We hire out packaging-line equipment by the week. Customers keep asking for a collaborative palletizing robot that arrives complete, on its own base with its control cabinet.

1. It takes cartons that arrive at one end and stacks them on two pallets of 1,200 by 800 mm, one on each side, up to 1,800 mm above the floor.
2. Cartons weigh up to 23 kg. The smallest are 300 by 200 mm and 150 mm high. We need six cartons a minute.
3. The arm carries 30 kg at the tool flange, gripper included, at a reach of 1,800 mm.
4. Hirers also fit their own grippers, so the tool flange must be to ISO 9409-1-63-4-M6.
5. Without pallets, the station stands within 2.2 by 1.9 m and weighs 600 kg at most.
6. Our trucks lift it on forks 150 mm wide and 60 mm thick, set at 560 mm centres. On site it is held by four M16 floor anchors.
7. Sites give 230 V single phase, 3 kVA at most, and air at 6 bar through a 10 mm hose.
8. People work beside it. It needs a stop button, and must also obey the site's scanner or gate through an eight-pole M12 plug. No carton may fall when mains or air fails. A trapped person must be freed with the drives off.
9. Halls are dusty and get splashed: IP54. Units are knocked and moved often.
10. A fitter must be able to change any failed electronics on site without taking the arm apart.
11. We expect 200 a year, at a middle price. The maker is a machine-building and sheet-metal firm. It can't pay for moulding tools at this number, and its deburring tumbler takes only small pieces.

## Design

**What the pallets ask of the arm**

The reach runs from the shoulder's axis to the wrist's. Below the wrist hang 343 mm of flange, stem and gripper (108 + 155 + 8 + 52 + 20). With the pad at 1,800 mm the wrist is at 2,143 mm. The shoulder is at 1,334 mm, so the arm still reaches √(1,800² − 809²) = 1,608 mm sideways. The farthest small carton on a pallet close to the station lies about 1,235 mm from the base axis. A fixed column is therefore enough, and a lifting one would add a guide and a drive for nothing. For the nearest carton of the bottom layer the upper arm sinks to about 101° from upright; the shoulder turns 110°.

Cartons stay level, so five axes do: base, shoulder, elbow, wrist pitch and tool turn. A sixth would only tilt the carton sideways, and would add weight where it costs the shoulder most.

**A base that leaves the floor to the pallets**

A plain rectangular base 1,580 mm wide would push the pallets outward, and the farthest carton to about 1.57 m, against 1.61 m of reach. A plain strip 830 mm wide leaves the floor free, but its edge is only 415 mm from the column's axis. The base is therefore a T: a spine 830 mm wide with a crossbar of 1,580 mm under the infeed. The tipping line from the spine's front corner to the crossbar is 639 mm from that axis. Taken there, the station's 4.7 kN resists about 3.0 kN m, against 1.9 for the strip and 1.56 from the shoulder's peak. The anchors take knocks.

The frame is sawn S235 tube, 100 by 100 by 5 mm, welded. Two sleeves of 200 by 100 mm cross the spine at 560 mm centres and leave 190 by 90 mm for the forks.

The column is 200 by 200 by 10 mm. Under 890 N m it tilts the tool by 0.16 mm at 1.8 m (M·L/EI × 1,800, L = 937 mm). The frame's own tube would have a sixteenth of the stiffness and give 2.5 mm. Its foot and the bed plate are face-milled after welding and joined by eight M16 screws.

**The shoulder decides the drives**

With the tool plumb, 30 kg at 1.80 m make 530 N m. The links add an estimated 360, about 890 in all; with the tool level and the 30 kg at its flange the estimate is 929. Strain wave gears suit this. They have next to no backlash, where 3 arcminutes would be 1.6 mm at the tool, and they leave a hollow middle for cables.

| Joint | Must hold, N m | Rated / peak, N m | Top speed |
|---|---|---|---|
| Base | none; it only accelerates | 688 / 1,534 | 100°/s |
| Shoulder | 890 to 929 | 969 / 1,560 | 90°/s |
| Elbow | about 284 to 321 | 382 / 841 | 120°/s |
| Wrist, tool | little with the tool plumb | 87 / 204 | 180°/s |

The base's size 50 gear would be overloaded in the shoulder, which gets a size 58 in the same drum. Its motor, limited to 13 N m, gives 13 × 160 × 0.75 = 1,560 N m. To fit the longer gear and motor, the brake sits in a pot inside the rotor. Hub, cover, board and cable tube stay common to both joints.

Spring-applied brakes hold when power fails: 9 × 160 = 1,440 N m at the shoulder, without the gear's friction.

**One cartridge per joint**

Gear, motor and brake are built on the bench and slide into the housing from the front. The encoder's reader, drive board and cover follow from the rear. The next link slides over the output hub and is held by radial screws under a silicone band. At base and shoulder, 24 screws press the seat with about 200 kN, which holds 200 × 0.2 × 0.088 = 3.5 kN m by friction. Nothing is reamed in pairs, so spares interchange.

The drive board lies under a cover with four screws. There are only two kinds of board: one for base, shoulder and elbow, one for the two wrist joints. Its heat goes through an aluminium carrier into the housing's finned back.

**Castings and tubes**

Milled from solid, the base joint's housing would start as a block of about 28 kg. At 200 a year a sand-casting pattern pays, so the five housings and the elbow bracket are A356 castings with one core each, 1.5° of draft on the housings, and machined seats.

The links are drawn 6061 tube, 120 and 100 mm across, bonded, dowelled and screwed to cast spigots. At the upper tube's bored end the shoulder's peak gives 1,560,000 / 45,450 = 34 MPa, perhaps three times that at a hole. Yield is 276 MPa, and a swing from nothing to that peak is ±51 MPa, against about 97 in fatigue. Stiffness decides, not strength.

Hubs are turned from 7075 and rotor shafts from 42CrMo4. The cabinet's walls and the covers round the column are 2 mm DC01, cut and folded. Sheets too large for the tumbler have their edges broken by hand.

**Gripping a carton that is smaller than the pad**

The foam pad has 40 cells, 244 cm² in all. A centred 300 mm carton leaves the eight end cells leaking. Each cell has its own self-closing valve, so the other 32 still hold about 780 N at 40 kPa, against 226 N of carton. The gripper body is a 6063 extrusion that serves as vacuum chamber and has slots for its fittings.

The suction valve latches and keeps its state in a power cut. If the air supply fails, the 10 l receiver falls from 6 to 3.5 bar and gives 25 l. At 105 l/min that runs the ejector for 14 s; setting the carton down should take 2.4 s.

**Cables inside, air outside**

Bus, earth, CAN and safety lines run through the hollow joints in one braided harness per link, tied on both sides of each axis. Air hose and gripper cable run outside in a 28 mm conduit, where a damaged one is quickly changed.

A safety relay takes the emergency stop and the site's guard socket. The controller brakes the arm; 1.2 s later both contactors and the torque lines drop. With the drives off, a key selector and a button release chosen brakes from the 24 V supply. With that supply alone, nobody could be freed in a power cut. A rail unit with its own battery therefore feeds the relay, and through it the release, for another 20 minutes: at 1 A that takes 0.33 of its 0.8 Ah. It then switches itself off, so that a station at rest doesn't run it flat. As with mains on, the emergency stop must be pressed first. When mains returns, the controller moves nothing until the start button is pressed.

**Order of assembly**

Base, deck and column come first, then the cabinet, the end cover and lid, and the arm from the foot outward. A harness that crosses an axis is threaded through while the next link is offered up. Gripper and conduit follow, then joint covers, middle panels and door.

**Check against the brief**

1. Stack and pallets: met for reach; clearance between arm and stack is to be tested.
2. 23 kg cartons: met by calculation, also for the smallest. Six a minute: to be tested. The planned moves take 7.1 s of the 10, but full speed isn't available with full load at full stretch.
3. 30 kg at 1,800 mm: not shown yet. The shoulder has 8 % in hand with the tool plumb, and 4 % when the tool is level and the load sits at its flange, but the links' 360 N m is an estimate. It must be summed piece by piece before release; if the total passes 969 N m, the links must get lighter. A 26 kg carton held out level asks about 136 N m of the wrist, 420 of the elbow and 1,030 of the shoulder, all over their rated torque, so that pose is for short moves only. Sag is estimated at 5.4 mm and the first vibration at 5.5 Hz.
4. Flange: met, with four M6 on a 63 mm circle, a 40 mm recess and a 6 mm pin hole.
5. Size: met on the floor, 1,947 by 1,724 mm over the anchor soles, of 2,200 by 1,900; the working arm reaches beyond it. Mass: met by estimate, 475 kg; a sum piece by piece gives 507, of 600.
6. Forks and anchors: met, with 190 by 90 mm for forks of 150 by 60, and four soles with 18 mm holes for M16; balance on the forks is to be tested.
7. Supply: met, at 230 V and 6 bar, with an inlet for the 10 mm hose. The arm's supply line takes 48 × 40 = 1,920 W at most and the 24 V supply gives 100 W, which leaves a third of the 3 kVA for losses and power factor.
8. Stop and guard plug: both are there, a two-channel emergency stop and an eight-pole M12 socket; the stop's performance level has yet to be worked out. Holding a carton: to be tested. If the arm's own hose bursts, porous cardboard may hold for only about 3 s. Not met if a power cut also stops the site's compressor: the receiver lasts 14 s, and the arm can't set the carton down. Freeing a person: met by calculation, for 20 minutes also without mains; someone must first take the arm's weight, 240 N at the tool, or 466 N with a 23 kg carton, for which a sling must be at hand. The model below still lacks a vacuum pump on the gripper with a 24 V battery of its own, which must hold the carton until it is taken off, even while a stop keeps the arm from lowering it. The pump must first be tested on porous cardboard; its size, its place and wiring and the battery's capacity have to be worked out from that. No station may go out on hire without both. Contact forces: to be tested. At 100°/s a 23 kg carton 1.235 m out moves at 2.2 m/s and carries over 50 J, far too much for a blow to a person, so the arm may run only with a scanner or gate on the guard socket, set far enough out that the arm stands still before anyone can come within its reach; the 1.2 s until the torque lines drop must be counted in. The brief leaves both to the site. With nothing on the socket, the relay's guard channels stay open and it doesn't reset, so the arm can't run; no bridging plug comes with the station.
9. IP54 and knocks: to be tested, but IP54 can't be expected as drawn. The pedestal's 1 mm seams are unsealed, and the grommets in bulkhead and column are 32 mm wide for a 9 mm harness; sealed cable entries must replace them first.
10. Electronics: to be tested. Each board is reached through its joint's cover, but at every joint except the last a harness runs through the board's middle. Its plugs must pass that hole, 29 or 21 mm wide, or come off their wires.
11. Price: not costed, which must be done before release.

Trade-offs remain. The shoulder gear needs a rim of 192 mm where the catalogue has 195, which its maker must agree to, along with the tilting load on the base's bearing. The conduit bends about twice as tightly as usual at the ends of elbow and wrist travel; this stays open until its loops are longer or that travel is shorter. The cabinet door opens over a pallet place, which must be empty.

design.py (build123d, millimetres) builds the pieces and their assembly, and ends with product, the parts list, where each made piece names the folder of its shop programs. Its other words: bodies: what moves as one, the first standing still; joins: how the copies of a body hold; joints: a tree, each at 0 in the pose drawn; after: joints that move first; holds_by: the pair that keeps a setting, or hand, or load; couples: gears, screws, belts and cables; order: each copy with the way it comes from, and how far; show: about six seconds of the product at work; yearly: how many are made in a year; spec: the ratings, loads, sizes and flows of such a product; drives: what moves each axis; tools: tool points with their payload; unit: two parts of one bought reducer or screw; harnesses: wires and cables with their ends, holds and runs, cut to length. Part 1 of 5:

FILE: design.py
"""Five-axis cobot palletizer, 30 kg at 1800 mm, on a control cabinet and a T-shaped steel base."""

import math
from dataclasses import dataclass, replace
from functools import cache

from build123d import *


# ------------------------------------------------------------------ base
TUBE, TUBE_WALL, TUBE_R = 100, 5, 7  # square hollow section, EN 10219
SLEEVE_W = 200
SLEEVE_X = (-360, 200)  # fork pockets
BASE_X0, CROSS_X0, BASE_X1 = -1005, 550, 870
SPINE_W, CROSS_W = 830, 1580
RAIL_Y = (SPINE_W - TUBE) / 2
BEARER_Y = 140
DECK_T = 5
DECK_Z = TUBE + DECK_T
DECK_SCREWS = [(x, side * y) for x, y in ((BASE_X0 + TUBE / 2, 335), (sum(SLEEVE_X) / 2, RAIL_Y), (BASE_X1 - TUBE / 2, 390)) for side in (-1, 1)]
SOLE_L, SOLE_W, SOLE_T, SOLE_HOLE = 72, 92, 6, 18
GUSSET_H, GUSSET_T = 56, 6
SOLE_Y, SOLE_X = 278, 712
EDGE_BREAK = 0.3  # ground by hand on the cut edges of open tube ends, deck, arm plate and outer sheets
WELD_STOCK = 3  # milled off the column's plates and its bed after welding
BED, BED_T = 380, 25 - WELD_STOCK
BED_BOLT = 160
BED_BOLTS = [(x * BED_BOLT, y * BED_BOLT) for x in (-1, 0, 1) for y in (-1, 0, 1) if x or y]

# ------------------------------------------------------------------ column and foot
COLUMN, COLUMN_WALL, COLUMN_R = 200, 10, 20
COLUMN_Z = TUBE + 2 * BED_T
RIB_L, RIB_H, RIB_T, RIB_OFFSET = 80, 160, 10, 65
CABLE_Z, CABLE_HOLE = 600, 40  # the arm's cable enters the column here
PLATE, PLATE_T, PLATE_Z = 280, BED_T, 1103
PLATE_BORE = 60
CONDUIT_X, CONDUIT_Z, CONDUIT_TURN = -121, 74, -75  # where the conduit starts, above the arm plate
FOOT, FOOT_H, FOOT_BLOCK_H, FOOT_LUG_H, FOOT_R = 200, 118, 54, 24, 16
FOOT_BOLTS, FOOT_POCKET_R = 162, 13
FOOT_BORE, FOOT_FLOOR, FOOT_DOWEL, FOOT_DOWEL_Y, FOOT_DOWEL_DEPTH = 168, 14, 8, 60, 14

# ------------------------------------------------------------------ cabinet and pedestal
SHEET, BEND_R = 2, 2
FOLD = SHEET + BEND_R
CAB_X0, CAB_X1, MID_X1, END_X1 = -965, -340, -100, 280
CAB_W, CORNER_R, SEAM = 430, 30, 1
CAB_Y = CAB_W / 2
TOP_Z = 1095
SLOPE, SLOPE_X = 35.5, -653  # the console falls from here to the front
SLOPE_L = (SLOPE_X - CAB_X0) / math.cos(math.radians(SLOPE))
SKIRT, SKIRT_SCREW_Y, SKIRT_HOLE = 24, CAB_Y + 13, 6.5  # outward flange on the deck
SKIRT_X0, FRONT_SEAL_W, FRONT_SEAL_T = CAB_X0 + CORNER_R + 8, 12, 5.5  # ahead of the skirts the wall stands on a seal
SHELL_SCREWS_X, MID_SCREWS_X, END_SCREWS_X = (-880, -640, -400), (-290, -150), (-50, 160)
LEDGE, LID_SCREW_Y = 58, 170  # inward flange under the lid
MID_LID_X, END_LID_X = (-220,), (-28, 162, 186)
DOOR_X0, DOOR_X1, DOOR_Z0, DOOR_Z1, DOOR_CUT_X, DOOR_GAP = -884, -394, 162, 1028, -635, 2.5
FRAME_LAP, FRAME_W = 14, 12  # behind the door, and behind the wall
DOOR_PROUD, FRAME_STEP, DOOR_SEAL_W, DOOR_SEAL_T = 1, 2.5, 10, 5  # the seal lies in a gap of 3.5
DOOR_Y = -CAB_Y - DOOR_PROUD
HINGE_Z, HINGE_H, HINGE_W, HINGE_T, KNUCKLE_D = (255, 951), 94, 68, 5, 12
HINGE_HOLE_X, HINGE_PITCH = 22, 36
HINGE_AT = (DOOR_X1, -CAB_Y - 8)
LATCH_AT, LATCH_W, LATCH_H = (-848, 503), 36, 100
VENT, VENT_T, VENT_HOLE, FAN_SCREWS = 158, 15, 116, 105
DOOR_VENT_AT, FRONT_VENT_Z = (-604, 868), 207
ISOLATOR_Z = 555
PORT_X, GLAND_Z, GUARD_Z, AIR_Z = -916, 273, 213, 160
GLAND_H, GLAND_THREAD, GUARD_THREAD, UNION_THREAD = 30, 9, 12, 20
LAMP_X, LAMP_Y = -488, 138
SCREEN_W, SCREEN_H, SCREEN_DOWN = 366, 218, 168  # down: along the slope from its top
GLASS_W, GLASS_H, GLASS_T, GLASS_GAP, BEZEL_T = 308, 186, 1, 1.2, 6
SCREEN_CUT, SCREEN_SCREWS = (186, 334), (150, 352)
BUTTON_DOWN, BUTTON_PITCH = 330, 81
PANEL_HOLE, SMALL_HOLE = 22.3, 16.2  # IEC 60947-5-1
MOUNT_X, MOUNT_Z, MOUNT_W, MOUNT_H, MOUNT_GAP = -639, 510, 456, 650, 15  # mounting plate
MOUNT_Y = CAB_Y - 2 * SHEET - MOUNT_GAP
MOUNT_STUDS = (MOUNT_W - 30, MOUNT_H - 30)
DECK_EARTH, COLUMN_EARTH_Z = (CAB_X1 - 140, 80), 440  # M5 for the earth straps
GROMMET_AT = ((0, CABLE_Z), (0, 900))  # across and up on the bulkhead, seen from the cabinet
HOSE_HOLE, HOSE_HOLES_AT = 20, ((70, 140), (-50, 300))  # in the bulkhead, for the air and for the valve's leads
RELEASE_AT, LINE_AT, NETWORK_AT = (376, 760), (400, 900), (450, 980)  # toward the console and up on the far wall
REGULATOR_AT, REGULATOR_HOLES = (-20, 600), ((-72, 0), (72, 0), (98, 90))  # on the far wall; from there, the holes for air in, air out and lead
AIR_Y, VALVE_Z, RECEIVER_Z, AIR_SCREWS = 110, 230, 640, 70  # on the bulkhead's pedestal side
RECEIVER_D, RECEIVER_L, RECEIVER_WALL, RECEIVER_SCREWS = 160, 560, 3, (44, 610)


# ------------------------------------------------------------------ joints
@dataclass(frozen=True)
class Shaft:
    """The hollow rotor shaft and all that sits on it"""

    journal: int
    nose: int  # keyed ends
    bore: int
    bearing: int  # outer diameter
    seal: int
    nose_seal: int
    key: int
    tube: int  # the cable tube's journal
    tube_bore: int
    tube_m: int
    tube_bearing: int
    posts: int  # circle of the carrier's posts and of the board's screws
    board: int
    pad: tuple  # under the power stage: from x, to x, width
    socket_room: tuple  # in the carrier, behind the pad: length, width
    standoff: int  # under the cable bridge
    ties: tuple  # x on the bridge, toward the cable tube and toward the branch
    socket_y: int = 0  # the middle of the motor's socket
    pegs: tuple = ()  # of the board's Mega-Fit sockets: x, y, angle


@dataclass(frozen=True)
class Size:
    """One joint size. z runs from the output face to the cover, x toward the branch."""

    gear: int  # frame size of the strain wave gear
    ratio: int
    shaft: Shaft
    # drum
    r: int
    length: int
    cover: int
    nose: int  # round stretch ahead of the finned back
    branch: int  # z of the branch's axis
    fins: int
    fin_pitch: int
    fin_gap: int
    fin_depth: int
    cover_m: int
    # walls
    wall: int
    rim: int
    # gear with its crossed roller bearing
    flange_d: int
    flange_z: int
    seat: int
    flange_pcd: int
    flange_m: int
    flange_screw: int
    screws: int
    body_d: int
    cup_z: int  # the flexspline's bottom
    gear_end: int
    pitch_d: int
    teeth_w: int
    out_d: int
    out_w: int
    out_pcd: int
    out_m: int
    out_screw: int
    # output hub
    hub_d: int
    hub_h: int
    hub_web: int
    hub_screw: int
    hub_screws: int
    # motor and brake
    stator_d: int
    stator_bore: int
    stack: int
    overhang: float
    rotor_bore: int
    case_d: int
    case_pcd: int
    case_m: int
    case_screw: int
    lead_slot: int
    shield_t: int
    brake_d: int
    brake_h: int
    wing: int  # width of the board carrier at the finned back
    cover_skin: float = 2.5
    case_wall: int = 11  # from the gear to the rim of the front bearing's seat
    tuck: int = 0  # the front end winding reaches so far over that seat, in a groove
    housed_as: object = None  # a smaller size whose drum it has; its brake then lies in a pot of the end shield, inside the rotor

    @property
    def drum(self):
        """The size whose hub, band, cable tube, board carrier and cover it takes."""
        return self.housed_as or self

    @property
    def ring_end(self):
        """End of the tapped ring that the gear is screwed to."""
        return self.seat + 3 * self.flange_m + 2

    @property
    def stack_z(self):
        return self.gear_end + self.case_wall - self.tuck + 1 + self.overhang

    @property
    def case_end(self):
        return self.stack_z + self.stack + self.overhang + 1 + PILOT

    @property
    def bearing_z(self):
        """Front faces of the rotor's two bearings."""
        return self.gear_end + self.case_wall - BEARING_W + WAVE_H, self.brake_z - SPACER_W - BEARING_W

    @property
    def shield_end(self):
        return self.case_end + self.shield_t

    @property
    def brake_z(self):
        return self.drum.shield_end

    @property
    def brake_end(self):
        return self.brake_z + self.brake_h

    @property
    def key_z(self):
        """Middles of the keys for wave generator and brake disc."""
        return self.gear_end - 10, self.brake_z + self.brake_h / 2

    @property
    def reader_z(self):
        return self.brake_end + POST_H

    @property
    def carrier_z(self):
        return self.reader_z + BOARD_T

    @property
    def board_z(self):
        return self.carrier_z + CARRIER_T + BOARD_GAP

    @property
    def bridge_z(self):
        return self.board_z + BOARD_T + self.shaft.standoff

    @property
    def tube_ends(self):
        return -self.hub_web - PANEL_NUT[self.shaft.tube_m][2] - 1, round(self.board_z + 1)

    @property
    def leg_x(self):
        """Outer face of the board carrier's legs."""
        return round(self.rim - BACK * self.r + FILLER_T, 1)

    @property
    def filler_z(self):
        """Where these legs face the housing's milled rim."""
        return self.length - self.rim - 1, self.length - COVER_LIP - 1.4

    @property
    def neck_r(self):
        return self.r - 0.5

    @property
    def hub_seat_r(self):
        """Radius of the radial screws' sunk heads, under the band."""
        return self.neck_r - BAND_T - HEAD_SUNK


BEARING_W, SEAL_W, CASE_THREAD, PILOT, KEY_L = 7, 4, 12, 2, 10
WAVE_H, SPACER_W, SPACER_PROUD, SHIELD_LIP, SNAP_W, SNAP_T, SNAP_GROOVE = 1, 3, 0.03, 1.5, 2.3, 1.5, 0.6
POT_WALL, POT_RELIEF = 3, 0.5  # round a sunk brake
SHAFT_END, SET_SCREW_Z, TRACK_Z, READ_GAP = 5, 3, 7.5, 0.5  # behind the brake
SETTING, SETTING_RING_W = 0.8, 2  # each encoder ring can be set so far either way
POST_H, POST_ANGLE, BOARD_T, CARRIER_T, CARRIER_SLOT = 10, 20, 1.6, 4, 14
BOARD_GAP, THERMAL_PAD_T, FILLER_T = 0.8, 1, 0.7
NOTCH_R, NOTCH_ANGLE, BRAKE_LEAD, PEG_SPACING = 7, -45, 60, 21.74
STANDOFF_STUD, STANDOFF_THREAD = 6, 6
BRIDGE_W, TIE_SLOT, TIE_SPAN = 10, (2, 4), 7
ANCHOR_X, ANCHOR_W, ANCHOR_H, ANCHOR_TIE, ANCHOR_SCREWS = (16, 30), 20, 60, 52, ((25.5, -5), (25.5, 5))
HUB_DOWEL, HUB_DOWEL_L, HUB_DOWEL_DEPTH, DOWEL_SLOT = 5, 16, 10, 5.4
JOINT_GAP, BAND_T, COVER_SEAM = 1, 1.5, 0.8
HEAD_SUNK = 0.4
BACK, BACK_HALF, FACET_X = 1.18, 0.48, 0.66  # the drum's finned back, in radii
DRAFT, CAST_R = 1.5, 2.5

WIDE = Shaft(journal=40, nose=35, bore=26, bearing=52, seal=50, nose_seal=42, key=4, tube=25, tube_bore=18, tube_m=22, tube_bearing=32,
             posts=68, board=112, pad=(-40, -17, 40), socket_room=(14, 28), standoff=25, ties=(0, 40), pegs=((0, -44, 180), (44, 0, 270), (-44, 0, 90)))
SLIM = Shaft(journal=30, nose=26, bore=19, bearing=42, seal=40, nose_seal=34, key=3, tube=17, tube_bore=12, tube_m=16, tube_bearing=23,
             posts=56, board=86, pad=(-28, -13, 32), socket_room=(8, 20), standoff=12, ties=(0, 28), socket_y=2)

LARGE = Size(gear=50, ratio=160, shaft=WIDE,
             r=100, length=215, cover=10, nose=25, branch=113, fins=8, fin_pitch=12, fin_gap=6, fin_depth=5, cover_m=4, wall=7, rim=13,
             flange_d=192, flange_z=8, seat=28, flange_pcd=182, flange_m=6, flange_screw=30, screws=16, body_d=170, cup_z=14, gear_end=80, pitch_d=127, teeth_w=22,
             out_d=148, out_w=23, out_pcd=116, out_m=8, out_screw=25, hub_d=176, hub_h=20, hub_web=13, hub_screw=20, hub_screws=24,
             stator_d=150, stator_bore=116, stack=25, overhang=6.5, rotor_bore=98, case_d=168, case_pcd=159, case_m=4, case_screw=70,
             lead_slot=12, shield_t=7, brake_d=104, brake_h=22, wing=80)
SHOULDER = replace(LARGE, gear=58, housed_as=LARGE,
                   seat=88, flange_screw=90, cup_z=17, gear_end=93, pitch_d=147, teeth_w=25, out_d=156, out_w=17,
                   stack=36, rotor_bore=102, case_screw=80, shield_t=5, brake_d=94)
MEDIUM = Size(gear=40, ratio=160, shaft=WIDE,
              r=85, length=187, cover=10, nose=28, branch=105, fins=6, fin_pitch=12, fin_gap=6, fin_depth=4, cover_m=4, wall=6, rim=12,
              flange_d=160, flange_z=9, seat=24, flange_pcd=149, flange_m=6, flange_screw=25, screws=16, body_d=135, cup_z=9, gear_end=63, pitch_d=102, teeth_w=17,
              out_d=118, out_w=19, out_pcd=92, out_m=6, out_screw=16, hub_d=146, hub_h=18, hub_web=9, hub_screw=20, hub_screws=16,
              stator_d=115, stator_bore=86, stack=20, overhang=5.5, rotor_bore=72, case_d=133, case_pcd=124, case_m=4, case_screw=60,
              lead_slot=12, shield_t=6, brake_d=82, brake_h=18, wing=66)
SMALL = Size(gear=25, ratio=100, shaft=SLIM,
             r=55, length=134, cover=8, nose=14, branch=72, fins=5, fin_pitch=10, fin_gap=5, fin_depth=3, cover_m=3, wall=5, rim=9,
             flange_d=102, flange_z=7, seat=17, flange_pcd=94, flange_m=4, flange_screw=16, screws=8, body_d=85, cup_z=8, gear_end=43, pitch_d=64, teeth_w=13,
             out_d=74, out_w=12, out_pcd=54, out_m=5, out_screw=12, hub_d=92, hub_h=12, hub_web=6, hub_screw=12, hub_screws=8,
             stator_d=70, stator_bore=52, stack=18, overhang=5, rotor_bore=40, case_d=84, case_pcd=77, case_m=3, case_screw=55,
             lead_slot=10, shield_t=5, brake_d=66, brake_h=12, wing=42, cover_skin=1.5, case_wall=10, tuck=3)


# ------------------------------------------------------------------ links
@dataclass(frozen=True)
class Link:
    """A link's tube."""

    length: int  # axis to axis
    d: int
    wall: int
    spigot: int
    clamps: tuple  # hose clamps, from the first axis
    skews: tuple  # of each clamp, toward its loop of conduit
    lift: int  # the hose's axis above the tube

    @property
    def bore_r(self):
        """Of the tube's bored ends."""
        return self.d / 2 - self.wall + BORING

    @property
    def spigot_r(self):
        return self.bore_r - BOND_GAP


@dataclass(frozen=True)
class Branch:
    """What leaves a drum sideways: a collar for a link's tube or, without one, the neck for the next joint."""

    r: float
    reach: int
    link: Link = None
    bevel: int = 1


BOND_GAP, BORING, SPIGOT_WALL = 0.2, 0.5, 9
LAND_L, LAND_H = 6, 0.15  # a land at each end of the bond centres the spigot
TUBE_SCREW_ANGLES = (-45, 0, 45)  # on the far side
LINK_DOWEL, LINK_DOWEL_L, LINK_DOWEL_ANGLE = 5, 12, 22.5  # it keeps a link's two axes parallel
UPPER_ARM = Link(length=1060, d=120, wall=5, spigot=50, clamps=(171, 900), skews=(-20, 10), lift=38)
FOREARM = Link(length=740, d=100, wall=4, spigot=40, clamps=(143, 626), skews=(40, 40), lift=40)
J1_NECK = Branch(LARGE.neck_r, 121)
J2_COLLAR = Branch(83, 130, UPPER_ARM, bevel=14)
ELBOW_COLLAR = Branch(77, 105, UPPER_ARM, bevel=4)
J3_COLLAR = Branch(76, 100, FOREARM, bevel=8)
J4_COLLAR = Branch(51, 85, FOREARM)
J5_NECK = Branch(SMALL.neck_r, 68)
ELBOW_R, ELBOW_L, ELBOW_END_R, ELBOW_BRANCH, ELBOW_WALL = 96, 208, 40, 103, 7

# ------------------------------------------------------------------ hose
CONDUIT_D = 28
SADDLE_L, SADDLE_W, CLIP_W, CLIP_T, CLIP_SCREWS = 22, 62, 12, 1, 46
SADDLE_FLOOR, SADDLE_RELIEF = 5.5, 7  # under its screw's head, and round that screw's tip in a spigot

# ------------------------------------------------------------------ tool
TOOL_RING_D, TOOL_RING_H, TOOL_D, TOOL_H = 108, 20, 80, 36
TOOL_PCD, TOOL_RECESS, TOOL_PIN = 63, 40, 6  # ISO 9409-1-63-4-M6
TOOL_SUNK, TOOL_NUT_ROOM = 9, 32  # for the heads of the flange's own screws, and for the cable tube's nut
BRACKET_T, BRACKET_W, BRACKET_REACH, BRACKET_LEG, BRACKET_HOLE_AT = 3, 28, 90, 50, 28
BRACKET_ANGLE, BRACKET_SKEW = 90, 55
BRACKET_X, BRACKET_SCREWS = -12, (36, 66)  # on the tool joint's flank
BRACKET_FLANK_W = 58  # at the lower screw, where 150 N on the hose give 200 MPa, 0.56 of yield
STEM_D, STEM_L, STEM_FLANGE_D, STEM_FLANGE_T = 34, 155, 78, 6
STEM_PCD = 20
STEM_PIN_DEPTH, STEM_PIN_VENT = 4, 4  # a stepped hole keeps the dowel from falling out
ADAPTER_L, ADAPTER_W, ADAPTER_T, ADAPTER_SCREWS = 70, 100, 8, 46
GRIPPER_L, GRIPPER_W, GRIPPER_H, GRIPPER_BEVEL, GRIPPER_WALL = 320, 132, 52, 8, 4
SLOT_Y, SLOT_Z = 38, 23  # T-slots for M5 nuts
SLOT_MOUTH, SLOT_W, SLOT_LIP, SLOT_DEPTH = 6, 11, 3, 9.2  # groove 6 of the 30 series
CAP_T = 4
CAP_GASKET_T, SHIM_D, SHIM_T = 1.5, 8, 1
CAP_SCREWS = [(side * y, z) for y, z in ((59.5, 7), (57.5, 41)) for side in (-1, 1)]
PAD_T = 20
PAD_GRID, PAD_CELL = (32, 30, 10, 4), (26, 24, 4)  # pitches and counts; 244 cm2 hold 1460 N at 60 kPa, and 980 N at cardboard's 40
CELL_VALVE_M = 5  # an open cell's check valve shuts: ten of them leak 3 l/min, and the other thirty cells hold 730 N at 40 kPa
EJECTOR_X = -85
VACUUM_PORT = 12
PORT_SEAL, PORT_CORD, PORT_GROOVE = 16, 2, 1.5  # an O-ring, squeezed by a quarter

# ------------------------------------------------------------------ pose
UPPER_ARM_ANGLE, FOREARM_ANGLE, TOOL_TILT = 49.5, -39.5, 3

# ------------------------------------------------------------------ standard threads and screws
PITCH = {3: 0.5, 4: 0.7, 5: 0.8, 6: 1, 8: 1.25, 12: 1.75, 16: 2}
CLEAR = {3: 3.4, 4: 4.5, 5: 5.5, 6: 6.6, 8: 9, 12: 13.5, 16: 17.5}
CAP_HEAD = {3: (5.5, 2.5), 4: (7, 3), 5: (8.5, 4), 6: (10, 5), 8: (13, 6), 12: (18, 10), 16: (24, 14)}  # diameter, key
BUTTON_HEAD = {3: (5.7, 2), 4: (7.6, 2.5), 5: (9.5, 3), 6: (10.5, 4)}
SUNK_HEAD = 2.24  # ISO 10642, in thread diameters
WASHER = {12: (13, 24, 2.5), 16: (17, 30, 3)}  # ISO 7089: bore, outside, thickness
CLINCH_HOLE, CLINCH_BODY = {4: 5.4, 5: 6.4}, {4: 7.9, 5: 8.7}
PANEL_NUT = {16: (1, 19, 2.5), 20: (1.5, 24, 3), 22: (1, 25, 3), 25: (1.5, 32, 6)}  # pitch, flats, thickness
DRILL_POINT = 140

UP = (Align.CENTER, Align.CENTER, Align.MIN)
DOWN = (Align.CENTER, Align.CENTER, Align.MAX)
X, Y, Z = Vector(1, 0, 0), Vector(0, 1, 0), Vector(0, 0, 1)
FLIP = Rot(180, 0, 0)


# ================================================================== shared features
def tan(angle):
    return math.tan(math.radians(angle))


def polar(r, angle):
    return r * math.cos(math.radians(angle)), r * math.sin(math.radians(angle))


def corners(sketch, *points):
    """The vertices of a sketch that lie at the given points."""
    return [v for v in sketch.vertices() if any(math.dist((v.X, v.Y), p) < 1e-4 for p in points)]


def anticlockwise(points):
    points = list(points)
    area = sum(a[0] * b[1] - b[0] * a[1] for a, b in zip(points, points[1:] + points[:1]))
    return points if area > 0 else points[::-1]


def half_section(*points):
    """Half the section of a round piece, from (diameter, z) or (diameter, z, chamfer)."""
    with BuildSketch() as section:
        Polygon(*anticlockwise((p[0] / 2, p[1]) for p in points), align=None)
        for d, z, size in (p for p in points if len(p) == 3):
            chamfer(corners(section, (d / 2, z)), size)
    return Plane.XZ * section.sketch


def ring_section(bore, d, z0, z1, edge=0):
    """Half the section of a plain ring, with its outer edges broken by edge."""
    broken = (edge,) if edge else ()
    return half_section((bore, z0), (d, z0, *broken), (d, z1, *broken), (bore, z1))


def blind_hole(d, depth):
    """A flat-bottomed hole down from each current location."""
    Cylinder(d / 2, depth, align=DOWN, mode=Mode.SUBTRACT)


def tapped_hole(m, depth):
    """A blind thread down from each current location; the core hole runs two pitches on."""
    core, bottom = m - PITCH[m], depth + 2 * PITCH[m]
    tip = bottom + core / 2 / tan(DRILL_POINT / 2)
    outline = [(0, 0), (m / 2, 0), (m / 2, depth), (core / 2, depth), (core / 2, bottom), (0, tip)]
    add(Solid.revolve(Face(Wire.make_polygon([(r, 0, -z) for r, z in outline])), 360, Axis.Z), mode=Mode.SUBTRACT)


def radial(r, z, count):
    """Places round the z axis that face outward, half a step off the x axis."""
    return [Rot(0, 0, 360 * (k + 0.5) / count) * Pos(r, 0, z) * Rot(0, 90, 0) for k in range(count)]


def bolt_circle(d, z, count, start=0):
    return [Pos(*polar(d / 2, start + 360 * k / count), z) for k in range(count)]


def grid(width, height):
    """The four corners of a centred rectangle."""
    return [(x * width / 2, y * height / 2) for x in (-1, 1) for y in (-1, 1)]


def flange(corner, out, fold, leg, length):
    """A square fold at a sheet's edge. corner: middle of the outer corner line; out: toward that edge; fold: where the leg goes."""
    with BuildPart() as folded:
        with BuildSketch(Plane(corner, x_dir=out, z_dir=out.cross(fold))):
            with BuildLine():
                RadiusArc((-FOLD, 0), (0, FOLD), -FOLD)
                Polyline((0, FOLD), (0, leg), (-SHEET, leg), (-SHEET, FOLD))
                RadiusArc((-SHEET, FOLD), (-FOLD, SHEET), BEND_R)
                Line((-FOLD, SHEET), (-FOLD, 0))
            make_face()
        extrude(amount=length / 2, both=True)
    return folded.part


def cut_edges(sheet, thickness=SHEET):
    """The square edges along both sides of a sheet's cuts. Round holes lie under nuts and fittings, and are left out."""
    normals = {}
    for face in sheet.faces():
        for edge in face.edges():
            normals.setdefault(edge, []).append(face.normal_at(edge @ 0.5))
    square = [edge for edge, sides in normals.items() if abs(sides[0].dot(sides[-1])) < 0.1]
    return ShapeList(edge for edge in square if not edge.is_closed and abs(edge.length - thickness) > 1e-3)


# ================================================================== arm: castings, covers and tubes
@cache
def drum_outline(size, inset=0, flatter=0):
    """A drum's section: round toward the branch; opposite, two facets and a back that is crowned by the draft."""
    r = size.r - inset
    slide = inset * tan(22.5)
    shoulder, back = (-FACET_X * size.r + slide, r), (-BACK * size.r + inset + flatter, BACK_HALF * size.r - slide + flatter)
    crown = (back[0] - back[1] * tan(DRAFT), 0)
    with BuildSketch() as outline:
        with BuildLine():
            ThreePointArc((0, -r), (r, 0), (0, r))
            Polyline((0, r), shoulder, back, crown, (back[0], -back[1]), (shoulder[0], -r), (0, -r))
        make_face()
        fillet(corners(outline, shoulder, (shoulder[0], -r)), size.r / 2 - inset)
        fillet(corners(outline, back, (back[0], -back[1])), max(size.r / 4 - inset, 9))
    return outline.sketch


def fin_places(size):
    return [(k - (size.fins - 1) / 2) * size.fin_pitch for k in range(size.fins)]


def fin_grooves(size, corner_r=0):
    """The grooves between the fins, seen along the axis."""
    with BuildSketch() as grooves:
        with Locations(*[(-BACK * size.r, y) for y in fin_places(size)]):
            Rectangle(2 * size.fin_depth, size.fin_gap)
        if corner_r:
            fillet(grooves.vertices(), corner_r)
    return grooves.sketch


def cover_screws(size):
    facet = (1 + FACET_X) * size.r / math.sqrt(2)
    return [polar(r - size.rim / 2, side * angle) for r, angle in ((size.r, 35), (facet, 135)) for side in (-1, 1)]


def branch_plane(z):
    """Looks along a drum's branch; its x is the drum's axis."""
    return Plane((0, 0, z), x_dir=Z, z_dir=X)


def drafted_slab(z0, z1, half_width):
    """All between two levels, which hold at half_width and fall away from the parting plane y = 0 by the draft."""
    rise, far = half_width * tan(DRAFT), 2 * half_width
    with BuildPart() as slab:
        with BuildSketch(Plane.YZ):
            Polygon((0, z0 - rise), (far, z0 + rise), (far, z1 - rise), (0, z1 + rise), (-far, z1 - rise), (-far, z0 + rise), align=None)
        extrude(amount=2 * far, both=True)
    return slab.part


def branch_body(branch):
    """A branch along z, solid: a collar with its spigot, or a plain neck."""
    d, link = 2 * branch.r, branch.link
    with BuildPart() as body:
        if link:
            end, spigot, land = branch.reach + link.spigot, 2 * link.spigot_r, 2 * (link.spigot_r + LAND_H)
            revolve(half_section((0, 0), (d, 0), (d, branch.reach, branch.bevel), (land, branch.reach), (land, branch.reach + LAND_L), (spigot, branch.reach + LAND_L),
                                 (spigot, end, 1), (0, end)))
        else:
            Cylinder(branch.r, branch.reach, align=UP)
    return body.part


def collar_room(branch, wall, past=1):
    """The cored room of a collar and its spigot, along z."""
    d, bore = 2 * (branch.r - wall), 2 * (branch.link.spigot_r - SPIGOT_WALL)
    throat, end = branch.reach - wall, branch.reach + branch.link.spigot + past
    with BuildPart() as room:
        revolve(half_section((0, 0), (d, 0), (d, throat - (d - bore) / 2), (bore, throat), (bore, end), (0, end)))
    return room.part


def drum_room(size, z0, z1):
    with BuildPart() as drum:
        extrude(Pos(0, 0, z0) * drum_outline(size, size.wall, size.fin_depth - 1), z1 - z0)  # thicker behind the fins
        fillet(drum.edges().group_by(Axis.Z)[0] + drum.edges().group_by(Axis.Z)[-1], CAST_R)
    return drum.part


def front_room(size):
    """The shoulder's ring lies deep in its drum; ahead of it, the finned back is cored out round the gear"""
    return drum_room(size, size.nose + 2 + size.wall, size.seat - 3)


@cache
def housing_room(size, branch):
    """The cored room between the gear's ring and the cover's rim"""
    height = size.length - size.rim - 1 - size.ring_end
    with BuildPart() as room:
        with Locations(branch_plane(size.branch)):
            if branch.link:
                add(collar_room(branch, size.wall))
            else:
                Cylinder(size.hub_d / 2 - 4, branch.reach - size.hub_h, align=UP)
        if size is SHOULDER:  # the ring runs on across the collar's mouth
            Cylinder(size.r, size.ring_end, align=UP, mode=Mode.SUBTRACT)
        else:
            with Locations((0, 0, size.ring_end)):
                Box(6 * size.r, 3 * size.r, height, align=UP, mode=Mode.INTERSECT)
        add(drum_room(size, size.ring_end, size.ring_end + height))
    return room.part


def radial_hole(size):
    """Bore and countersink for a screw that holds a hub in its neck."""
    return size.flange_m + 0.2, SUNK_HEAD * size.flange_m + 2 * HEAD_SUNK


def hub_dowel_place(size):
    """On a hub's rim, between two screws."""
    return Pos(size.hub_d / 2, 0, -size.hub_h / 2) * Rot(0, 90, 0)


def dowel_slot_depth(size):
    return (size.hub_h + DOWEL_SLOT) / 2 + 0.3


@cache
def hub_socket(size):
    """What a neck is cut to, down from its face on z = 0: bore H7 for the output hub, seat of the band, radial holes, and an open slot for the hub's dowel."""
    bore, sink = radial_hole(size)
    with BuildPart() as hole:
        revolve(half_section((0, 0.3), (sink + 0.6, 0.3), (bore, (bore - sink) / 2), (bore, -size.hub_screw), (0, -size.hub_screw)))
    with BuildPart() as cuts:
        revolve(half_section((0, 0), (size.hub_d + 1, 0), (size.hub_d, -0.5), (size.hub_d, -size.hub_h), (0, -size.hub_h)))
        revolve(ring_section(2 * (size.neck_r - BAND_T), 2 * size.r + 1, -size.hub_h, 0))
        with Locations(*radial(size.neck_r - BAND_T, -size.hub_h / 2, size.hub_screws)):
            add(hole.part)
        if size is LARGE:
            Box(size.r, DOWEL_SLOT, dowel_slot_depth(size), align=(Align.MIN, Align.CENTER, Align.MAX))
    return cuts.part


def make_housing(size, branch):
    """A joint's sand-cast housing."""
    with BuildPart() as housing:
        extrude(drum_outline(size), size.length)
        add(drafted_slab(size.nose + 2, 2 * size.length, size.r), mode=Mode.INTERSECT)
        with Locations((0, 0, JOINT_GAP)):
            Cylinder(size.r, size.ring_end, align=UP)
        with Locations(branch_plane(size.branch)):
            add(branch_body(branch))
        add(housing_room(size, branch), mode=Mode.SUBTRACT)
        if size is SHOULDER:
            add(front_room(size), mode=Mode.SUBTRACT)
        # seat of the gear, bore H7
        skirt = size.flange_d + 1
        revolve(half_section((0, 0), (skirt, 0), (skirt, size.seat), (size.body_d, size.seat, 0.5), (size.body_d, size.ring_end + 1), (0, size.ring_end + 1)), mode=Mode.SUBTRACT)
        with Locations(Pos(0, 0, size.seat) * FLIP), PolarLocations(size.flange_pcd / 2, size.screws, 180 / size.screws):
            tapped_hole(size.flange_m, 2 * size.flange_m)
        # opening under the cover
        extrude(Pos(0, 0, size.length) * drum_outline(size, size.rim), -size.rim - 2, mode=Mode.SUBTRACT)
        with Locations(*[(x, y, size.length) for x, y in cover_screws(size)]):
            tapped_hole(size.cover_m, 2 * size.cover_m + 1)
        extrude(fin_grooves(size), size.length, mode=Mode.SUBTRACT)
        if not branch.link:
            with Locations(branch_plane(size.branch).offset(branch.reach)):
                add(hub_socket(size), mode=Mode.SUBTRACT)
    return housing.part


def spigot_places(branch, z, side, angles):
    """Places round a collar's spigot, facing outward; side: 1 toward the drum's rear, -1 toward its output."""
    r, along = branch.link.spigot_r, branch.reach + branch.link.spigot / 2
    return [branch_plane(z).location * Rot(0, 0, angle + 90 - 90 * side) * Pos(r, 0, along) * Rot(0, 90, 0) for angle in angles]


def spigot_holes(branch, z, side):
    """Threads for a tube's screws, and the reamed hole for its dowel."""
    for d, angles in ((6, TUBE_SCREW_ANGLES), (LINK_DOWEL, [LINK_DOWEL_ANGLE])):
        with Locations(*spigot_places(branch, z, side, angles)):
            blind_hole(d, SPIGOT_WALL + 1)


def collared_housing(size, branch, side, saddle=None):
    """saddle: how far from the axis a hose saddle's screw stands over the spigot."""
    with BuildPart() as housing:
        add(make_housing(size, branch))
        spigot_holes(branch, size.branch, side)
        if saddle:
            with Locations(Pos(saddle, -branch.link.spigot_r, size.branch) * Rot(90, 0, 0)):
                blind_hole(SADDLE_RELIEF, SPIGOT_WALL + 1)
    return housing.part


def make_base_joint_housing():
    return make_housing(LARGE, J1_NECK)


def make_shoulder_housing():
    return collared_housing(SHOULDER, J2_COLLAR, 1, UPPER_ARM.clamps[0])


def make_elbow_housing():
    return collared_housing(MEDIUM, J3_COLLAR, -1)


def make_wrist_housing():
    return collared_housing(SMALL, J4_COLLAR, -1, FOREARM.length - FOREARM.clamps[1])


def bracket_screws(y):
    return [Pos(BRACKET_X, y, z) * Rot(-90, 0, 0) for z in BRACKET_SCREWS]


def make_tool_joint_housing():
    with BuildPart() as housing:
        add(make_housing(SMALL, J5_NECK))
        with Locations(*bracket_screws(SMALL.r)):
            blind_hole(4, SMALL.wall + 1)
    return housing.part


def elbow_drum(inset=0, start=0):
    """The round-ended drum of the elbow bracket; with an inset, its room."""
    r, end = ELBOW_R - inset, ELBOW_L - inset
    neck, flare = (MEDIUM.hub_d / 2 - 4 if inset else MEDIUM.neck_r), MEDIUM.hub_h + 3
    with BuildPart() as drum:
        with BuildSketch(Plane.XZ) as section:
            corner = (r, end - r * tan(3))
            Polygon((0, start), (neck, start), (neck, flare), (r, flare + r - neck), corner, (0, end), align=None)
            fillet(corners(section, corner), ELBOW_END_R - inset)
            fillet(corners(section, (r, flare + r - neck)), 12)
        revolve(axis=Axis.Z)
    return drum.part


def make_elbow_bracket():
    """The upper arm's end, which takes the elbow joint's hub."""
    with BuildPart() as bracket:
        add(elbow_drum(), rotation=(0, 0, 180))
        with Locations(branch_plane(ELBOW_BRANCH)):
            add(branch_body(ELBOW_COLLAR))
            add(collar_room(ELBOW_COLLAR, ELBOW_WALL), mode=Mode.SUBTRACT)
        add(elbow_drum(ELBOW_WALL), rotation=(0, 0, 180), mode=Mode.SUBTRACT)
        add(hub_socket(MEDIUM), rotation=(180, 0, 0), mode=Mode.SUBTRACT)
        spigot_holes(ELBOW_COLLAR, ELBOW_BRANCH, 1)
    return bracket.part


COVER_LIP, COVER_SEAT = 2, 4
LIP_PLAY, LIP_W, GROOVE_R = 0.2, 2, 1.5
GASKET_W, GASKET_T, GASKET_GROOVE = 2.5, 1.5, 1


def cover_round(size):
    return 6 if size.cover > 8 else 5


def cover_notches(size):
    """Each screw's head lies in a notch that is open to the side: from the screw to the cover's edge."""
    return [(screw, screw + screw.normalized() * size.rim / 2) for screw in map(Vector, cover_screws(size))]


def gasket_ring(size, play=0):
    """Round the cover's lip, inboard of its screws."""
    with BuildSketch() as ring:
        add(drum_outline(size, size.rim + LIP_PLAY - GASKET_W + play))
        add(drum_outline(size, size.rim + LIP_PLAY), mode=Mode.SUBTRACT)
    return ring.sketch


def make_cover(size):
    """A drum's flat end cover. It bears on the housing at z = 0, and a lip locates it in the opening."""
    top = size.cover
    with BuildPart() as cover:
        extrude(Pos(0, 0, COVER_SEAM) * drum_outline(size), top - COVER_SEAM)
        fillet(cover.edges().group_by(Axis.Z)[-1], cover_round(size))
        extrude(drum_outline(size, COVER_SEAM), COVER_SEAM)
        extrude(drum_outline(size, size.rim + LIP_PLAY), -COVER_LIP)
        extrude(gasket_ring(size), GASKET_GROOVE, mode=Mode.SUBTRACT)
        extrude(Pos(0, 0, top - size.cover_skin) * drum_outline(size, size.rim + LIP_W), -top - COVER_LIP, mode=Mode.SUBTRACT)
        extrude(fin_grooves(size, GROOVE_R), top, mode=Mode.SUBTRACT)
        with Locations(*[(x, y, top) for x, y in cover_screws(size)]):
            blind_hole(CLEAR[size.cover_m], top)
        with BuildSketch(Plane.XY.offset(COVER_SEAT)):
            for screw, edge in cover_notches(size):
                SlotCenterPoint(edge, screw, 2 * size.cover_m)
        extrude(amount=top, mode=Mode.SUBTRACT)
    return cover.part


def make_cover_gasket(size):
    """Closed-cell foam, squeezed by a third in the cover's groove"""
    with BuildPart() as gasket:
        extrude(gasket_ring(size, 0.1), GASKET_T)
    return gasket.part


def make_joint_band(size):
    """Over a neck's radial screws, in the groove between its shoulder and the next housing."""
    with BuildPart() as band:
        revolve(ring_section(2 * (size.neck_r - BAND_T) - 0.4, 2 * size.neck_r - 0.4, -size.hub_h, 0))
    return band.part


def tube_places(link, first, second, angles):
    """Places on a link's tube over its two spigots, facing outward."""
    ends = {1: first.reach + link.spigot / 2, -1: link.length - second.reach - link.spigot / 2}
    return [Rot(0, 0, sense * angle - 90) * Pos(link.d / 2, 0, z) * Rot(0, 90, 0) for sense, z in ends.items() for angle in angles]


def link_tube(link, first, second):
    """Along z, measured from the link's first axis; x is the hose's side, and the screws stand toward -y."""
    z0, z1, bore, land = first.reach, link.length - second.reach, 2 * link.bore_r, 2 * (link.bore_r - LAND_H)
    seat = [(bore, 0), (bore, link.spigot - LAND_L - 1), (land, link.spigot - LAND_L), (land, link.spigot + 1), (link.d - 2 * link.wall, link.spigot + 2)]
    with BuildPart() as tube:
        revolve(half_section((link.d, z0), *[(d, z0 + depth) for d, depth in seat], *[(d, z1 - depth) for d, depth in reversed(seat)], (link.d, z1)))
        for d, angles in ((CLEAR[6], TUBE_SCREW_ANGLES), (LINK_DOWEL, [LINK_DOWEL_ANGLE])):
            with Locations(*tube_places(link, first, second, angles)):
                blind_hole(d, link.wall + 1)
        with Locations(*[Pos(link.d / 2, 0, z) * Rot(0, 90, 0) for z in link.clamps]):
            blind_hole(4, link.wall + 1)
    return tube.part


def make_upper_arm_tube():
    return link_tube(UPPER_ARM, J2_COLLAR, ELBOW_COLLAR)


def make_forearm_tube():
    return link_tube(FOREARM, J3_COLLAR, J4_COLLAR)


def foot_pockets():
    """The open corners in which the foot's bolts stand."""
    with BuildSketch() as pockets:
        spread = FOOT_BOLTS - 2 * FOOT_POCKET_R + 50
        with GridLocations(spread, spread, 2, 2):
            RectangleRounded(50, 50, FOOT_POCKET_R)
    return pockets.sketch


def make_foot():
    with BuildPart() as foot:
        with BuildSketch():
            RectangleRounded(FOOT, FOOT, FOOT_R)
        extrude(amount=FOOT_BLOCK_H)
        extrude(Pos(0, 0, FOOT_LUG_H) * foot_pockets(), FOOT_BLOCK_H, mode=Mode.SUBTRACT)
        Cylinder(LARGE.neck_r, FOOT_H, align=UP)
        with Locations((0, 0, FOOT_H)):
            blind_hole(FOOT_BORE, FOOT_H - FOOT_FLOOR)
            add(hub_socket(LARGE), mode=Mode.SUBTRACT)
        Hole(PLATE_BORE / 2)
        with GridLocations(FOOT_BOLTS, FOOT_BOLTS, 2, 2):
            Hole(CLEAR[12] / 2)
        with GridLocations(0, 2 * FOOT_DOWEL_Y, 1, 2):
            Hole(FOOT_DOWEL / 2)
    return foot.part


# ================================================================== joint cartridge: made pieces
FIT = 0.04  # off the diameter of each pilot and hub
BOND_FIT = 0.06  # off the diameter of each bonded seat
JOURNAL_FIT = 0.01  # on the diameter of each journal
SLIDE_FIT = 0.02  # off the diameter of the cable tube's two seats


def make_output_hub(size):
    """Screwed to the gear's output; the next link slides over it."""
    shaft, d, pilot = size.shaft, size.hub_d - FIT, size.shaft.nose_seal - FIT
    recess, floor = size.hub_d - 6 * size.flange_m, -size.hub_web
    with BuildPart() as hub:
        revolve(half_section((shaft.tube_m, PILOT, 0.3), (pilot, PILOT, 0.5), (pilot, 0), (d, 0, 0.5), (d, -size.hub_h, 1), (recess, -size.hub_h, 0.5),
                             (recess, floor), (shaft.tube_m, floor, 0.3)))
        with Locations(*bolt_circle(size.out_pcd, 0, size.screws, 180 / size.screws)):
            blind_hole(CLEAR[size.out_m], size.hub_web)
        with Locations(*radial(size.hub_d / 2, -size.hub_h / 2, size.hub_screws)):
            tapped_hole(size.flange_m, 2 * size.flange_m)
        if size is LARGE:
            with Locations(hub_dowel_place(size)):
                blind_hole(HUB_DOWEL, HUB_DOWEL_DEPTH)
        if shaft is WIDE:
            with Locations(*ANCHOR_SCREWS):
                blind_hole(3, size.hub_web)
    return hub.part


def make_tool_flange():
    """Face to ISO 9409-1-63-4-M6."""
    size, shaft = SMALL, SMALL.shaft
    pilot, floor = shaft.nose_seal - FIT, -size.hub_web
    with BuildPart() as tool:
        revolve(half_section((shaft.tube_m, PILOT, 0.3), (pilot, PILOT, 0.5), (pilot, 0), (TOOL_RING_D, 0, 0.5), (TOOL_RING_D, -TOOL_RING_H, 2), (TOOL_D, -TOOL_RING_H),
                             (TOOL_D, -TOOL_H, 1), (TOOL_RECESS, -TOOL_H, 0.5), (TOOL_RECESS, 6 - TOOL_H), (TOOL_NUT_ROOM, 6 - TOOL_H),
                             (TOOL_NUT_ROOM, floor), (shaft.tube_m, floor, 0.3)))
        with Locations(*bolt_circle(size.out_pcd, 0, size.screws, 180 / size.screws)):
            blind_hole(CLEAR[size.out_m], TOOL_H)
            with Locations((0, 0, -size.hub_web)):
                blind_hole(TOOL_SUNK, TOOL_H)
        with Locations(Pos(0, 0, -TOOL_H) * FLIP):
            with PolarLocations(TOOL_PCD / 2, 4, 45):
                tapped_hole(6, 13)
            with Locations((TOOL_PCD / 2, 0)):
                blind_hole(TOOL_PIN, 9)
    return tool.part


def make_cable_tube(size):
    """Shields the cables from the rotor. A nut clamps it and its setting ring in the output hub; its rear end runs in a bearing, and carries the output's encoder ring against a collar."""
    shaft, (z0, z1), shoulder, track = size.shaft, size.tube_ends, PILOT + SETTING_RING_W, size.brake_end + TRACK_Z
    seat, body, collar, journal = shaft.tube_m - SLIDE_FIT, shaft.bore - 1, shaft.tube + 3, shaft.tube - SLIDE_FIT
    with BuildPart() as tube:
        revolve(half_section((shaft.tube_bore, z0, 0.3), (seat, z0, 0.5), (seat, shoulder), (body, shoulder), (body, track - 1.5), (collar, track - 1.5), (collar, track),
                             (journal, track), (journal, z1, 0.5), (shaft.tube_bore, z1, 0.3)))
    return tube.part


def make_setting_ring(shaft):
    """Between hub and cable tube. It is kept in widths of 1.2 to 2.8, in steps of 0.1, and picked for the output encoder's gap; this is the middle one."""
    with BuildPart() as ring:
        revolve(ring_section(shaft.tube_m + 0.1, shaft.bore - 1, 0, SETTING_RING_W))
    return ring.part


def lead_z(size):
    """Where the motor's leads leave the rear end winding."""
    return size.stack_z + size.stack + 1.5

def winding_groove(size):
    """Inner and outer diameter, and both ends."""
    floor = size.gear_end + size.case_wall
    return size.stator_bore - 1, size.stator_d - 3, floor - size.tuck, floor


def make_motor_case(size):
    shaft, z0 = size.shaft, size.gear_end
    pilot, front, floor, spring = size.pitch_d + 2 - FIT, z0 - PILOT, z0 + size.case_wall, size.bearing_z[0] - WAVE_H
    with BuildPart() as case:
        revolve(half_section((shaft.seal, front, 0.5), (pilot, front, 0.5), (pilot, z0), (size.case_d, z0, 0.5), (size.case_d, size.case_end, 0.5),
                             (size.stator_d, size.case_end, 0.5), (size.stator_d, size.stack_z), (size.stator_d - 3, size.stack_z), (size.stator_d - 3, floor),
                             (shaft.bearing, floor, 0.5), (shaft.bearing, spring), (shaft.bearing - 4, spring),
                             (shaft.bearing - 4, front + SEAL_W), (shaft.seal, front + SEAL_W)))
        if size.tuck:
            revolve(ring_section(*winding_groove(size)), mode=Mode.SUBTRACT)
        with PolarLocations(size.case_pcd / 2, 4, 45):
            Hole(CLEAR[size.case_m] / 2, size.case_end)
        with Locations((0, 0, lead_z(size) - size.lead_slot / 2)):  # the leads lie back in this slot while the cartridge passes the gear's bore
            Box(size.case_d, size.lead_slot, size.stack, align=(Align.MAX, Align.CENTER, Align.MIN), mode=Mode.SUBTRACT)
    return case.part


def brake_pcd(size):
    return size.brake_d - 10


def make_end_shield(size):
    """Holds the rotor's fixed bearing against a lip, and centres the brake in a rim or on the floor of a pot."""
    shaft, seat, rim = size.shaft, size.bearing_z[1], size.brake_z + SHIELD_LIP
    pilot, z0 = size.stator_d - FIT, seat - SHIELD_LIP
    if size.housed_as:
        boss, mouth = size.brake_d + 2 * POT_WALL, size.brake_d + 2 * POT_RELIEF
        register = [(mouth, size.shield_end, 0.5), (mouth, rim + POT_RELIEF), (size.brake_d, rim)]
    else:
        boss, register = shaft.bearing + 7, [(size.brake_d + 4, size.brake_z), (size.brake_d + 4, rim), (size.brake_d, rim, 0.3)]
    with BuildPart() as shield:
        revolve(half_section((shaft.bearing - 4, z0), (boss, z0, 0.5), (boss, size.case_end - PILOT), (pilot, size.case_end - PILOT, 0.5), (pilot, size.case_end),
                             (size.case_d, size.case_end), (size.case_d, size.shield_end, 0.5), *register,
                             (size.brake_d, size.brake_z), (shaft.bearing, size.brake_z, 0.5), (shaft.bearing, seat), (shaft.bearing - 4, seat)))
        with PolarLocations(size.case_pcd / 2, 4, 45):
            Hole(CLEAR[size.case_m] / 2, size.shield_end)
        with PolarLocations(brake_pcd(size) / 2, 4):
            Hole(size.cover_m / 2, size.brake_z)
        with BuildSketch():  # notch for the motor's leads
            with Locations((-size.case_d / 2, 0)):
                SlotOverall(size.case_d - size.stator_d - 1, size.lead_slot)
        extrude(amount=size.shield_end + SHIELD_LIP, mode=Mode.SUBTRACT)
    return shield.part


def make_bearing_spacer(shaft):
    """The brake clamps the fixed bearing's outer ring through it. It is kept in steps of 0.03, and picked to stand proud of the end shield."""
    with BuildPart() as spacer:
        revolve(ring_section(shaft.bearing - 4, shaft.bearing - 0.1, 0, SPACER_W + SPACER_PROUD))
    return spacer.part


def keyseat_depth(shaft):
    return {3: 1.8, 4: 2.5}[shaft.key]  # small keys, as the shaft is hollow; 13 N m bear on them with 83 MPa


def snap_groove(size):
    """Diameter and both ends of the groove behind the fixed bearing. It starts under the bearing, and the thickest snap ring that enters is fitted."""
    z = size.bearing_z[1] + BEARING_W
    return size.shaft.journal - 2 * SNAP_GROOVE, z - 0.3, z + SNAP_T


def make_rotor_shaft(size):
    """Journals k5 for the bearings and the seal; the rotor is bonded against a collar. Its nose runs on through the gear into a second seal, so that no grease enters its bore."""
    shaft, (front, rear), (groove, *flanks) = size.shaft, size.bearing_z, snap_groove(size)
    nose, journal, shoulder, seat = shaft.nose - FIT, shaft.journal + JOURNAL_FIT, shaft.journal + 3, size.rotor_bore - BOND_FIT
    z0, z1 = max(size.cup_z - SEAL_W - 1.5, PILOT + 1.5), size.brake_end + SHAFT_END
    collar = max(size.stack_z - 2, front + BEARING_W + 1)
    seat_end = min(size.stack_z + size.stack, rear - SHIELD_LIP - 1.5)  # the shoulder's rotor reaches on over the end shield's pot
    with BuildPart() as rotor:
        revolve(half_section((shaft.bore, z0), (nose, z0, 1), (nose, size.gear_end - 3), (journal, size.gear_end - 3, 0.5), (journal, front + BEARING_W),
                             (shoulder, front + BEARING_W), (shoulder, collar), (size.rotor_bore + 3, collar), (size.rotor_bore + 3, size.stack_z),
                             (seat, size.stack_z), (seat, seat_end, 0.5), (shoulder, seat_end), (shoulder, rear), (journal, rear),
                             (journal, size.brake_z, 0.3), (nose, size.brake_z), (nose, z1, 0.5), (shaft.bore, z1)))
        revolve(ring_section(groove, shoulder, *flanks), mode=Mode.SUBTRACT)
        with BuildSketch(Plane.YZ.offset(shaft.nose / 2 - keyseat_depth(shaft))):
            with Locations(*[(0, z) for z in size.key_z]):
                SlotOverall(KEY_L, shaft.key, rotation=90)
        extrude(amount=shaft.key, mode=Mode.SUBTRACT)
    return rotor.part


def make_board_carrier(size):
    """Holds the encoder's reader and the cable tube's bearing, and leads the drive's heat through two legs to the finned back: about 3 K/W."""
    shaft, r, bend = size.shaft, size.shaft.posts / 2 + 5, size.leg_x + 2 * CARRIER_T
    half = [(0, r), (-r, r), (bend + CARRIER_T, size.wing / 2), (bend, size.wing / 2)]
    with BuildPart() as carrier:
        with BuildSketch():
            Circle(r)
            Polygon(*half, *[(x, -y) for x, y in reversed(half)], align=None)
            with Locations((shaft.pad[0] - 1, 0)):  # room for the motor's socket and leads
                with Locations((0, shaft.socket_y)):
                    Rectangle(*shaft.socket_room, align=(Align.MAX, Align.CENTER), mode=Mode.SUBTRACT)
                Rectangle(size.r, CARRIER_SLOT, align=(Align.MAX, Align.CENTER), mode=Mode.SUBTRACT)
        extrude(amount=CARRIER_T)
        revolve(carrier.faces().group_by(Axis.X)[0], Axis((bend, 0, 2 * CARRIER_T), Y), 90)
        extrude(carrier.faces().group_by(Axis.Z)[-1], size.filler_z[1] - size.carrier_z - 2 * CARRIER_T, dir=Z)
        Hole(shaft.tube_bearing / 2)
        with PolarLocations(shaft.posts / 2, 4, 45):
            Hole(1.5)
        with Locations(*bolt_circle(shaft.posts, CARRIER_T, 4, POST_ANGLE)):
            CounterSinkHole(3.2 / 2, SUNK_HEAD * 1.5, counter_sink_angle=90)
    return carrier.part


def make_cable_bridge(shaft):
    """Stands over the drive board; both harnesses are tied to it."""
    x = polar(shaft.posts / 2, 45)[0]
    with BuildPart() as bridge:
        with BuildSketch():
            with Locations((-x - BRIDGE_W / 2, 0)):
                RectangleRounded(x + BRIDGE_W / 2 + shaft.ties[1] + TIE_SPAN, BRIDGE_W, 3, align=(Align.MIN, Align.CENTER))
            with GridLocations(2 * x, 0, 2, 1):
                Circle(CLEAR[3] / 2, mode=Mode.SUBTRACT)
            with Locations(*[(tie_x, 0) for tie_x in shaft.ties]), GridLocations(TIE_SPAN, 0, 2, 1):
                Rectangle(*TIE_SLOT, mode=Mode.SUBTRACT)
        extrude(amount=SHEET)
    return bridge.part


def make_cable_anchor():
    """Stands in a hub and holds the harness before it enters the cable tube."""
    with BuildPart() as anchor:
        with Locations((ANCHOR_X[1], 0)):
            Box(span(ANCHOR_X) - FOLD, ANCHOR_W, SHEET, align=(Align.MAX, Align.CENTER, Align.MIN))
        add(flange((ANCHOR_X[0], 0, 0), -X, Z, ANCHOR_H, ANCHOR_W))
        with Locations(*ANCHOR_SCREWS):
            Hole(CLEAR[3] / 2)
        with BuildSketch(Plane.YZ.offset(ANCHOR_X[0])):
            with Locations((0, ANCHOR_TIE)), GridLocations(TIE_SPAN, 0, 2, 1):
                Rectangle(*TIE_SLOT)
        extrude(amount=SHEET, mode=Mode.SUBTRACT)
    return anchor.part


def make_drive_board(shaft):
    with BuildPart() as board:
        with BuildSketch():
            Circle(shaft.board / 2)
            Circle(shaft.tube / 2 + 2, mode=Mode.SUBTRACT)
            with PolarLocations(shaft.posts / 2, 4, 45):
                Circle(3.2 / 2, mode=Mode.SUBTRACT)
            with Locations(polar(shaft.board / 2, NOTCH_ANGLE)):  # the harness passes here
                Circle(NOTCH_R, mode=Mode.SUBTRACT)
            for x, y, angle in shaft.pegs:
                with Locations((x, y)), PolarLocations(PEG_SPACING / 2, 2, angle):
                    Circle(1.5, mode=Mode.SUBTRACT)
        extrude(amount=BOARD_T)
    return board.part


# ================================================================== joint cartridge: bought pieces
def race(size):
    """Width of the crossed roller bearing's inner ring, middle of its rollers, and half their diagonal."""
    return size.out_w, size.out_w / 2 + 1.5, 0.3 * size.out_w


def make_gear_case(size):
    """Outer ring of the crossed roller bearing, mounting flange and circular spline."""
    (width, mid, roller), bore, end = race(size), size.out_d + 0.2, size.gear_end
    with BuildPart() as case:
        revolve(half_section((bore + 5, 2), (size.body_d, 2, 0.5), (size.body_d, size.flange_z), (size.flange_d, size.flange_z, 0.5), (size.flange_d, size.seat, 0.5),
                             (size.body_d - FIT, size.seat), (size.body_d - FIT, end, 1), (size.pitch_d + 2, end, 0.5), (size.pitch_d + 2, end - 3), (size.pitch_d + 0.2, end - 3),
                             (size.pitch_d + 0.2, end - 3 - size.teeth_w), (size.pitch_d + 3, end - 3 - size.teeth_w), (size.pitch_d + 3, width + 1), (bore, width + 1),
                             (bore, mid + roller), (bore + 2 * roller, mid), (bore, mid - roller), (bore, 3.5), (bore + 5, 3.5)))
        with Locations(*bolt_circle(size.flange_pcd, size.seat, size.screws, 180 / size.screws)):
            blind_hole(CLEAR[size.flange_m], size.seat)
        with Locations(*bolt_circle(size.case_pcd, end, 4, 45)):
            blind_hole(size.case_m, CASE_THREAD)
    return case.part


def make_gear_seal(size):
    """The lip seal of the output bearing, at its free size."""
    with BuildPart() as seal:
        revolve(ring_section(size.out_d - 0.5, size.out_d + 5.4, 2, 3.5))
    return seal.part


def make_output_bearing(size):
    """Inner ring of the crossed roller bearing; a long cup reaches into it. Its rollers are one bead"""
    width, mid, roller = race(size)
    with BuildPart() as ring:
        revolve(half_section((size.shaft.nose_seal, 0, 0.5), (size.out_d, 0, 0.5), (size.out_d, mid - roller), (size.out_d + 2 * roller, mid), (size.out_d, mid + roller),
                             (size.out_d, width), (size.shaft.nose_seal, width)))
        with Locations((0, 0, size.cup_z)):
            Cylinder(size.pitch_d / 2 + 1.5, width, align=UP, mode=Mode.SUBTRACT)
        with PolarLocations(size.out_pcd / 2, size.screws, 180 / size.screws):
            Hole(size.out_m / 2, size.cup_z - 1)
    return ring.part


def make_flexspline(size):
    bottom, bore = size.cup_z, size.shaft.nose + 3
    with BuildPart() as cup:
        revolve(half_section((bore, bottom), (size.pitch_d, bottom, 1), (size.pitch_d, size.gear_end - 3), (size.pitch_d - 2, size.gear_end - 3),
                             (size.pitch_d - 2, bottom + 2), (bore, bottom + 2)))
    return cup.part


def keyway(shaft):
    """A hub's bore with its keyway toward +x."""
    with BuildSketch() as bore:
        Circle(shaft.nose / 2)
        Rectangle(shaft.nose / 2 + shaft.key - keyseat_depth(shaft) + 0.2, shaft.key, align=(Align.MIN, Align.CENTER))
    return bore.sketch


def make_wave_generator(size):
    """The oval cam with its flexible bearing, drawn round"""
    z0, z1, d, hub = size.gear_end - 4 - size.teeth_w, size.gear_end - 3, size.pitch_d - 2.2, size.shaft.nose + 12
    with BuildPart() as cam:
        revolve(half_section((0, z0), (d, z0, 0.5), (d, z1, 0.5), (d - 14, z1), (d - 14, z1 - 4), (hub, z1 - 4), (hub, z1), (0, z1)))
        extrude(keyway(size.shaft), size.gear_end, mode=Mode.SUBTRACT)
    return cam.part


def make_stator(size):
    with BuildPart() as stack:
        revolve(ring_section(size.stator_bore, size.stator_d - BOND_FIT, size.stack_z, size.stack_z + size.stack, 0.5))
    return stack.part


def make_end_winding(size):
    with BuildPart() as winding:
        revolve(ring_section(size.stator_bore + 1, size.stator_d - 5, 0, size.overhang, 1))
    return winding.part


def make_rotor(size):
    z0, z1, d = size.stack_z, size.stack_z + size.stack, size.stator_bore - 1.2
    with BuildPart() as rotor:
        revolve(half_section((size.rotor_bore, z0, 0.5), (d, z0), (d, z1), (size.rotor_bore, z1, 0.5)))
    return rotor.part


def make_bearing_outer_ring(shaft):
    """Deep groove ball bearing of the 68 series."""
    bore, track = shaft.bearing - 4.5, shaft.bearing - 2.5
    with BuildPart() as ring:
        revolve(half_section((bore, 0), (shaft.bearing, 0, 0.5), (shaft.bearing, BEARING_W, 0.5), (bore, BEARING_W), (bore, 5), (track, 4), (track, 3), (bore, 2)))
    return ring.part


def make_bearing_inner_ring(shaft):
    """With its balls as one bead"""
    d, track = shaft.journal + 4, shaft.bearing - 2.6
    with BuildPart() as ring:
        revolve(half_section((shaft.journal, 0, 0.5), (d, 0), (d, 2), (track - 2, 2), (track, 3), (track, 4), (track - 2, 5), (d, 5), (d, BEARING_W), (shaft.journal, BEARING_W, 0.5)))
    return ring.part


def make_wave_spring(shaft):
    """Loads the front bearing, which floats; 2.5 high when free, and drawn flat at its working height"""
    with BuildPart() as spring:
        revolve(ring_section(shaft.bearing - 5, shaft.bearing - 1, 0, WAVE_H))
    return spring.part


def make_snap_ring(shaft):
    bore = shaft.journal - 2 * SNAP_GROOVE
    with BuildPart() as ring:
        revolve(ring_section(bore, bore + 2 * SNAP_W, 0, SNAP_T), revolution_arc=345)
    return ring.part
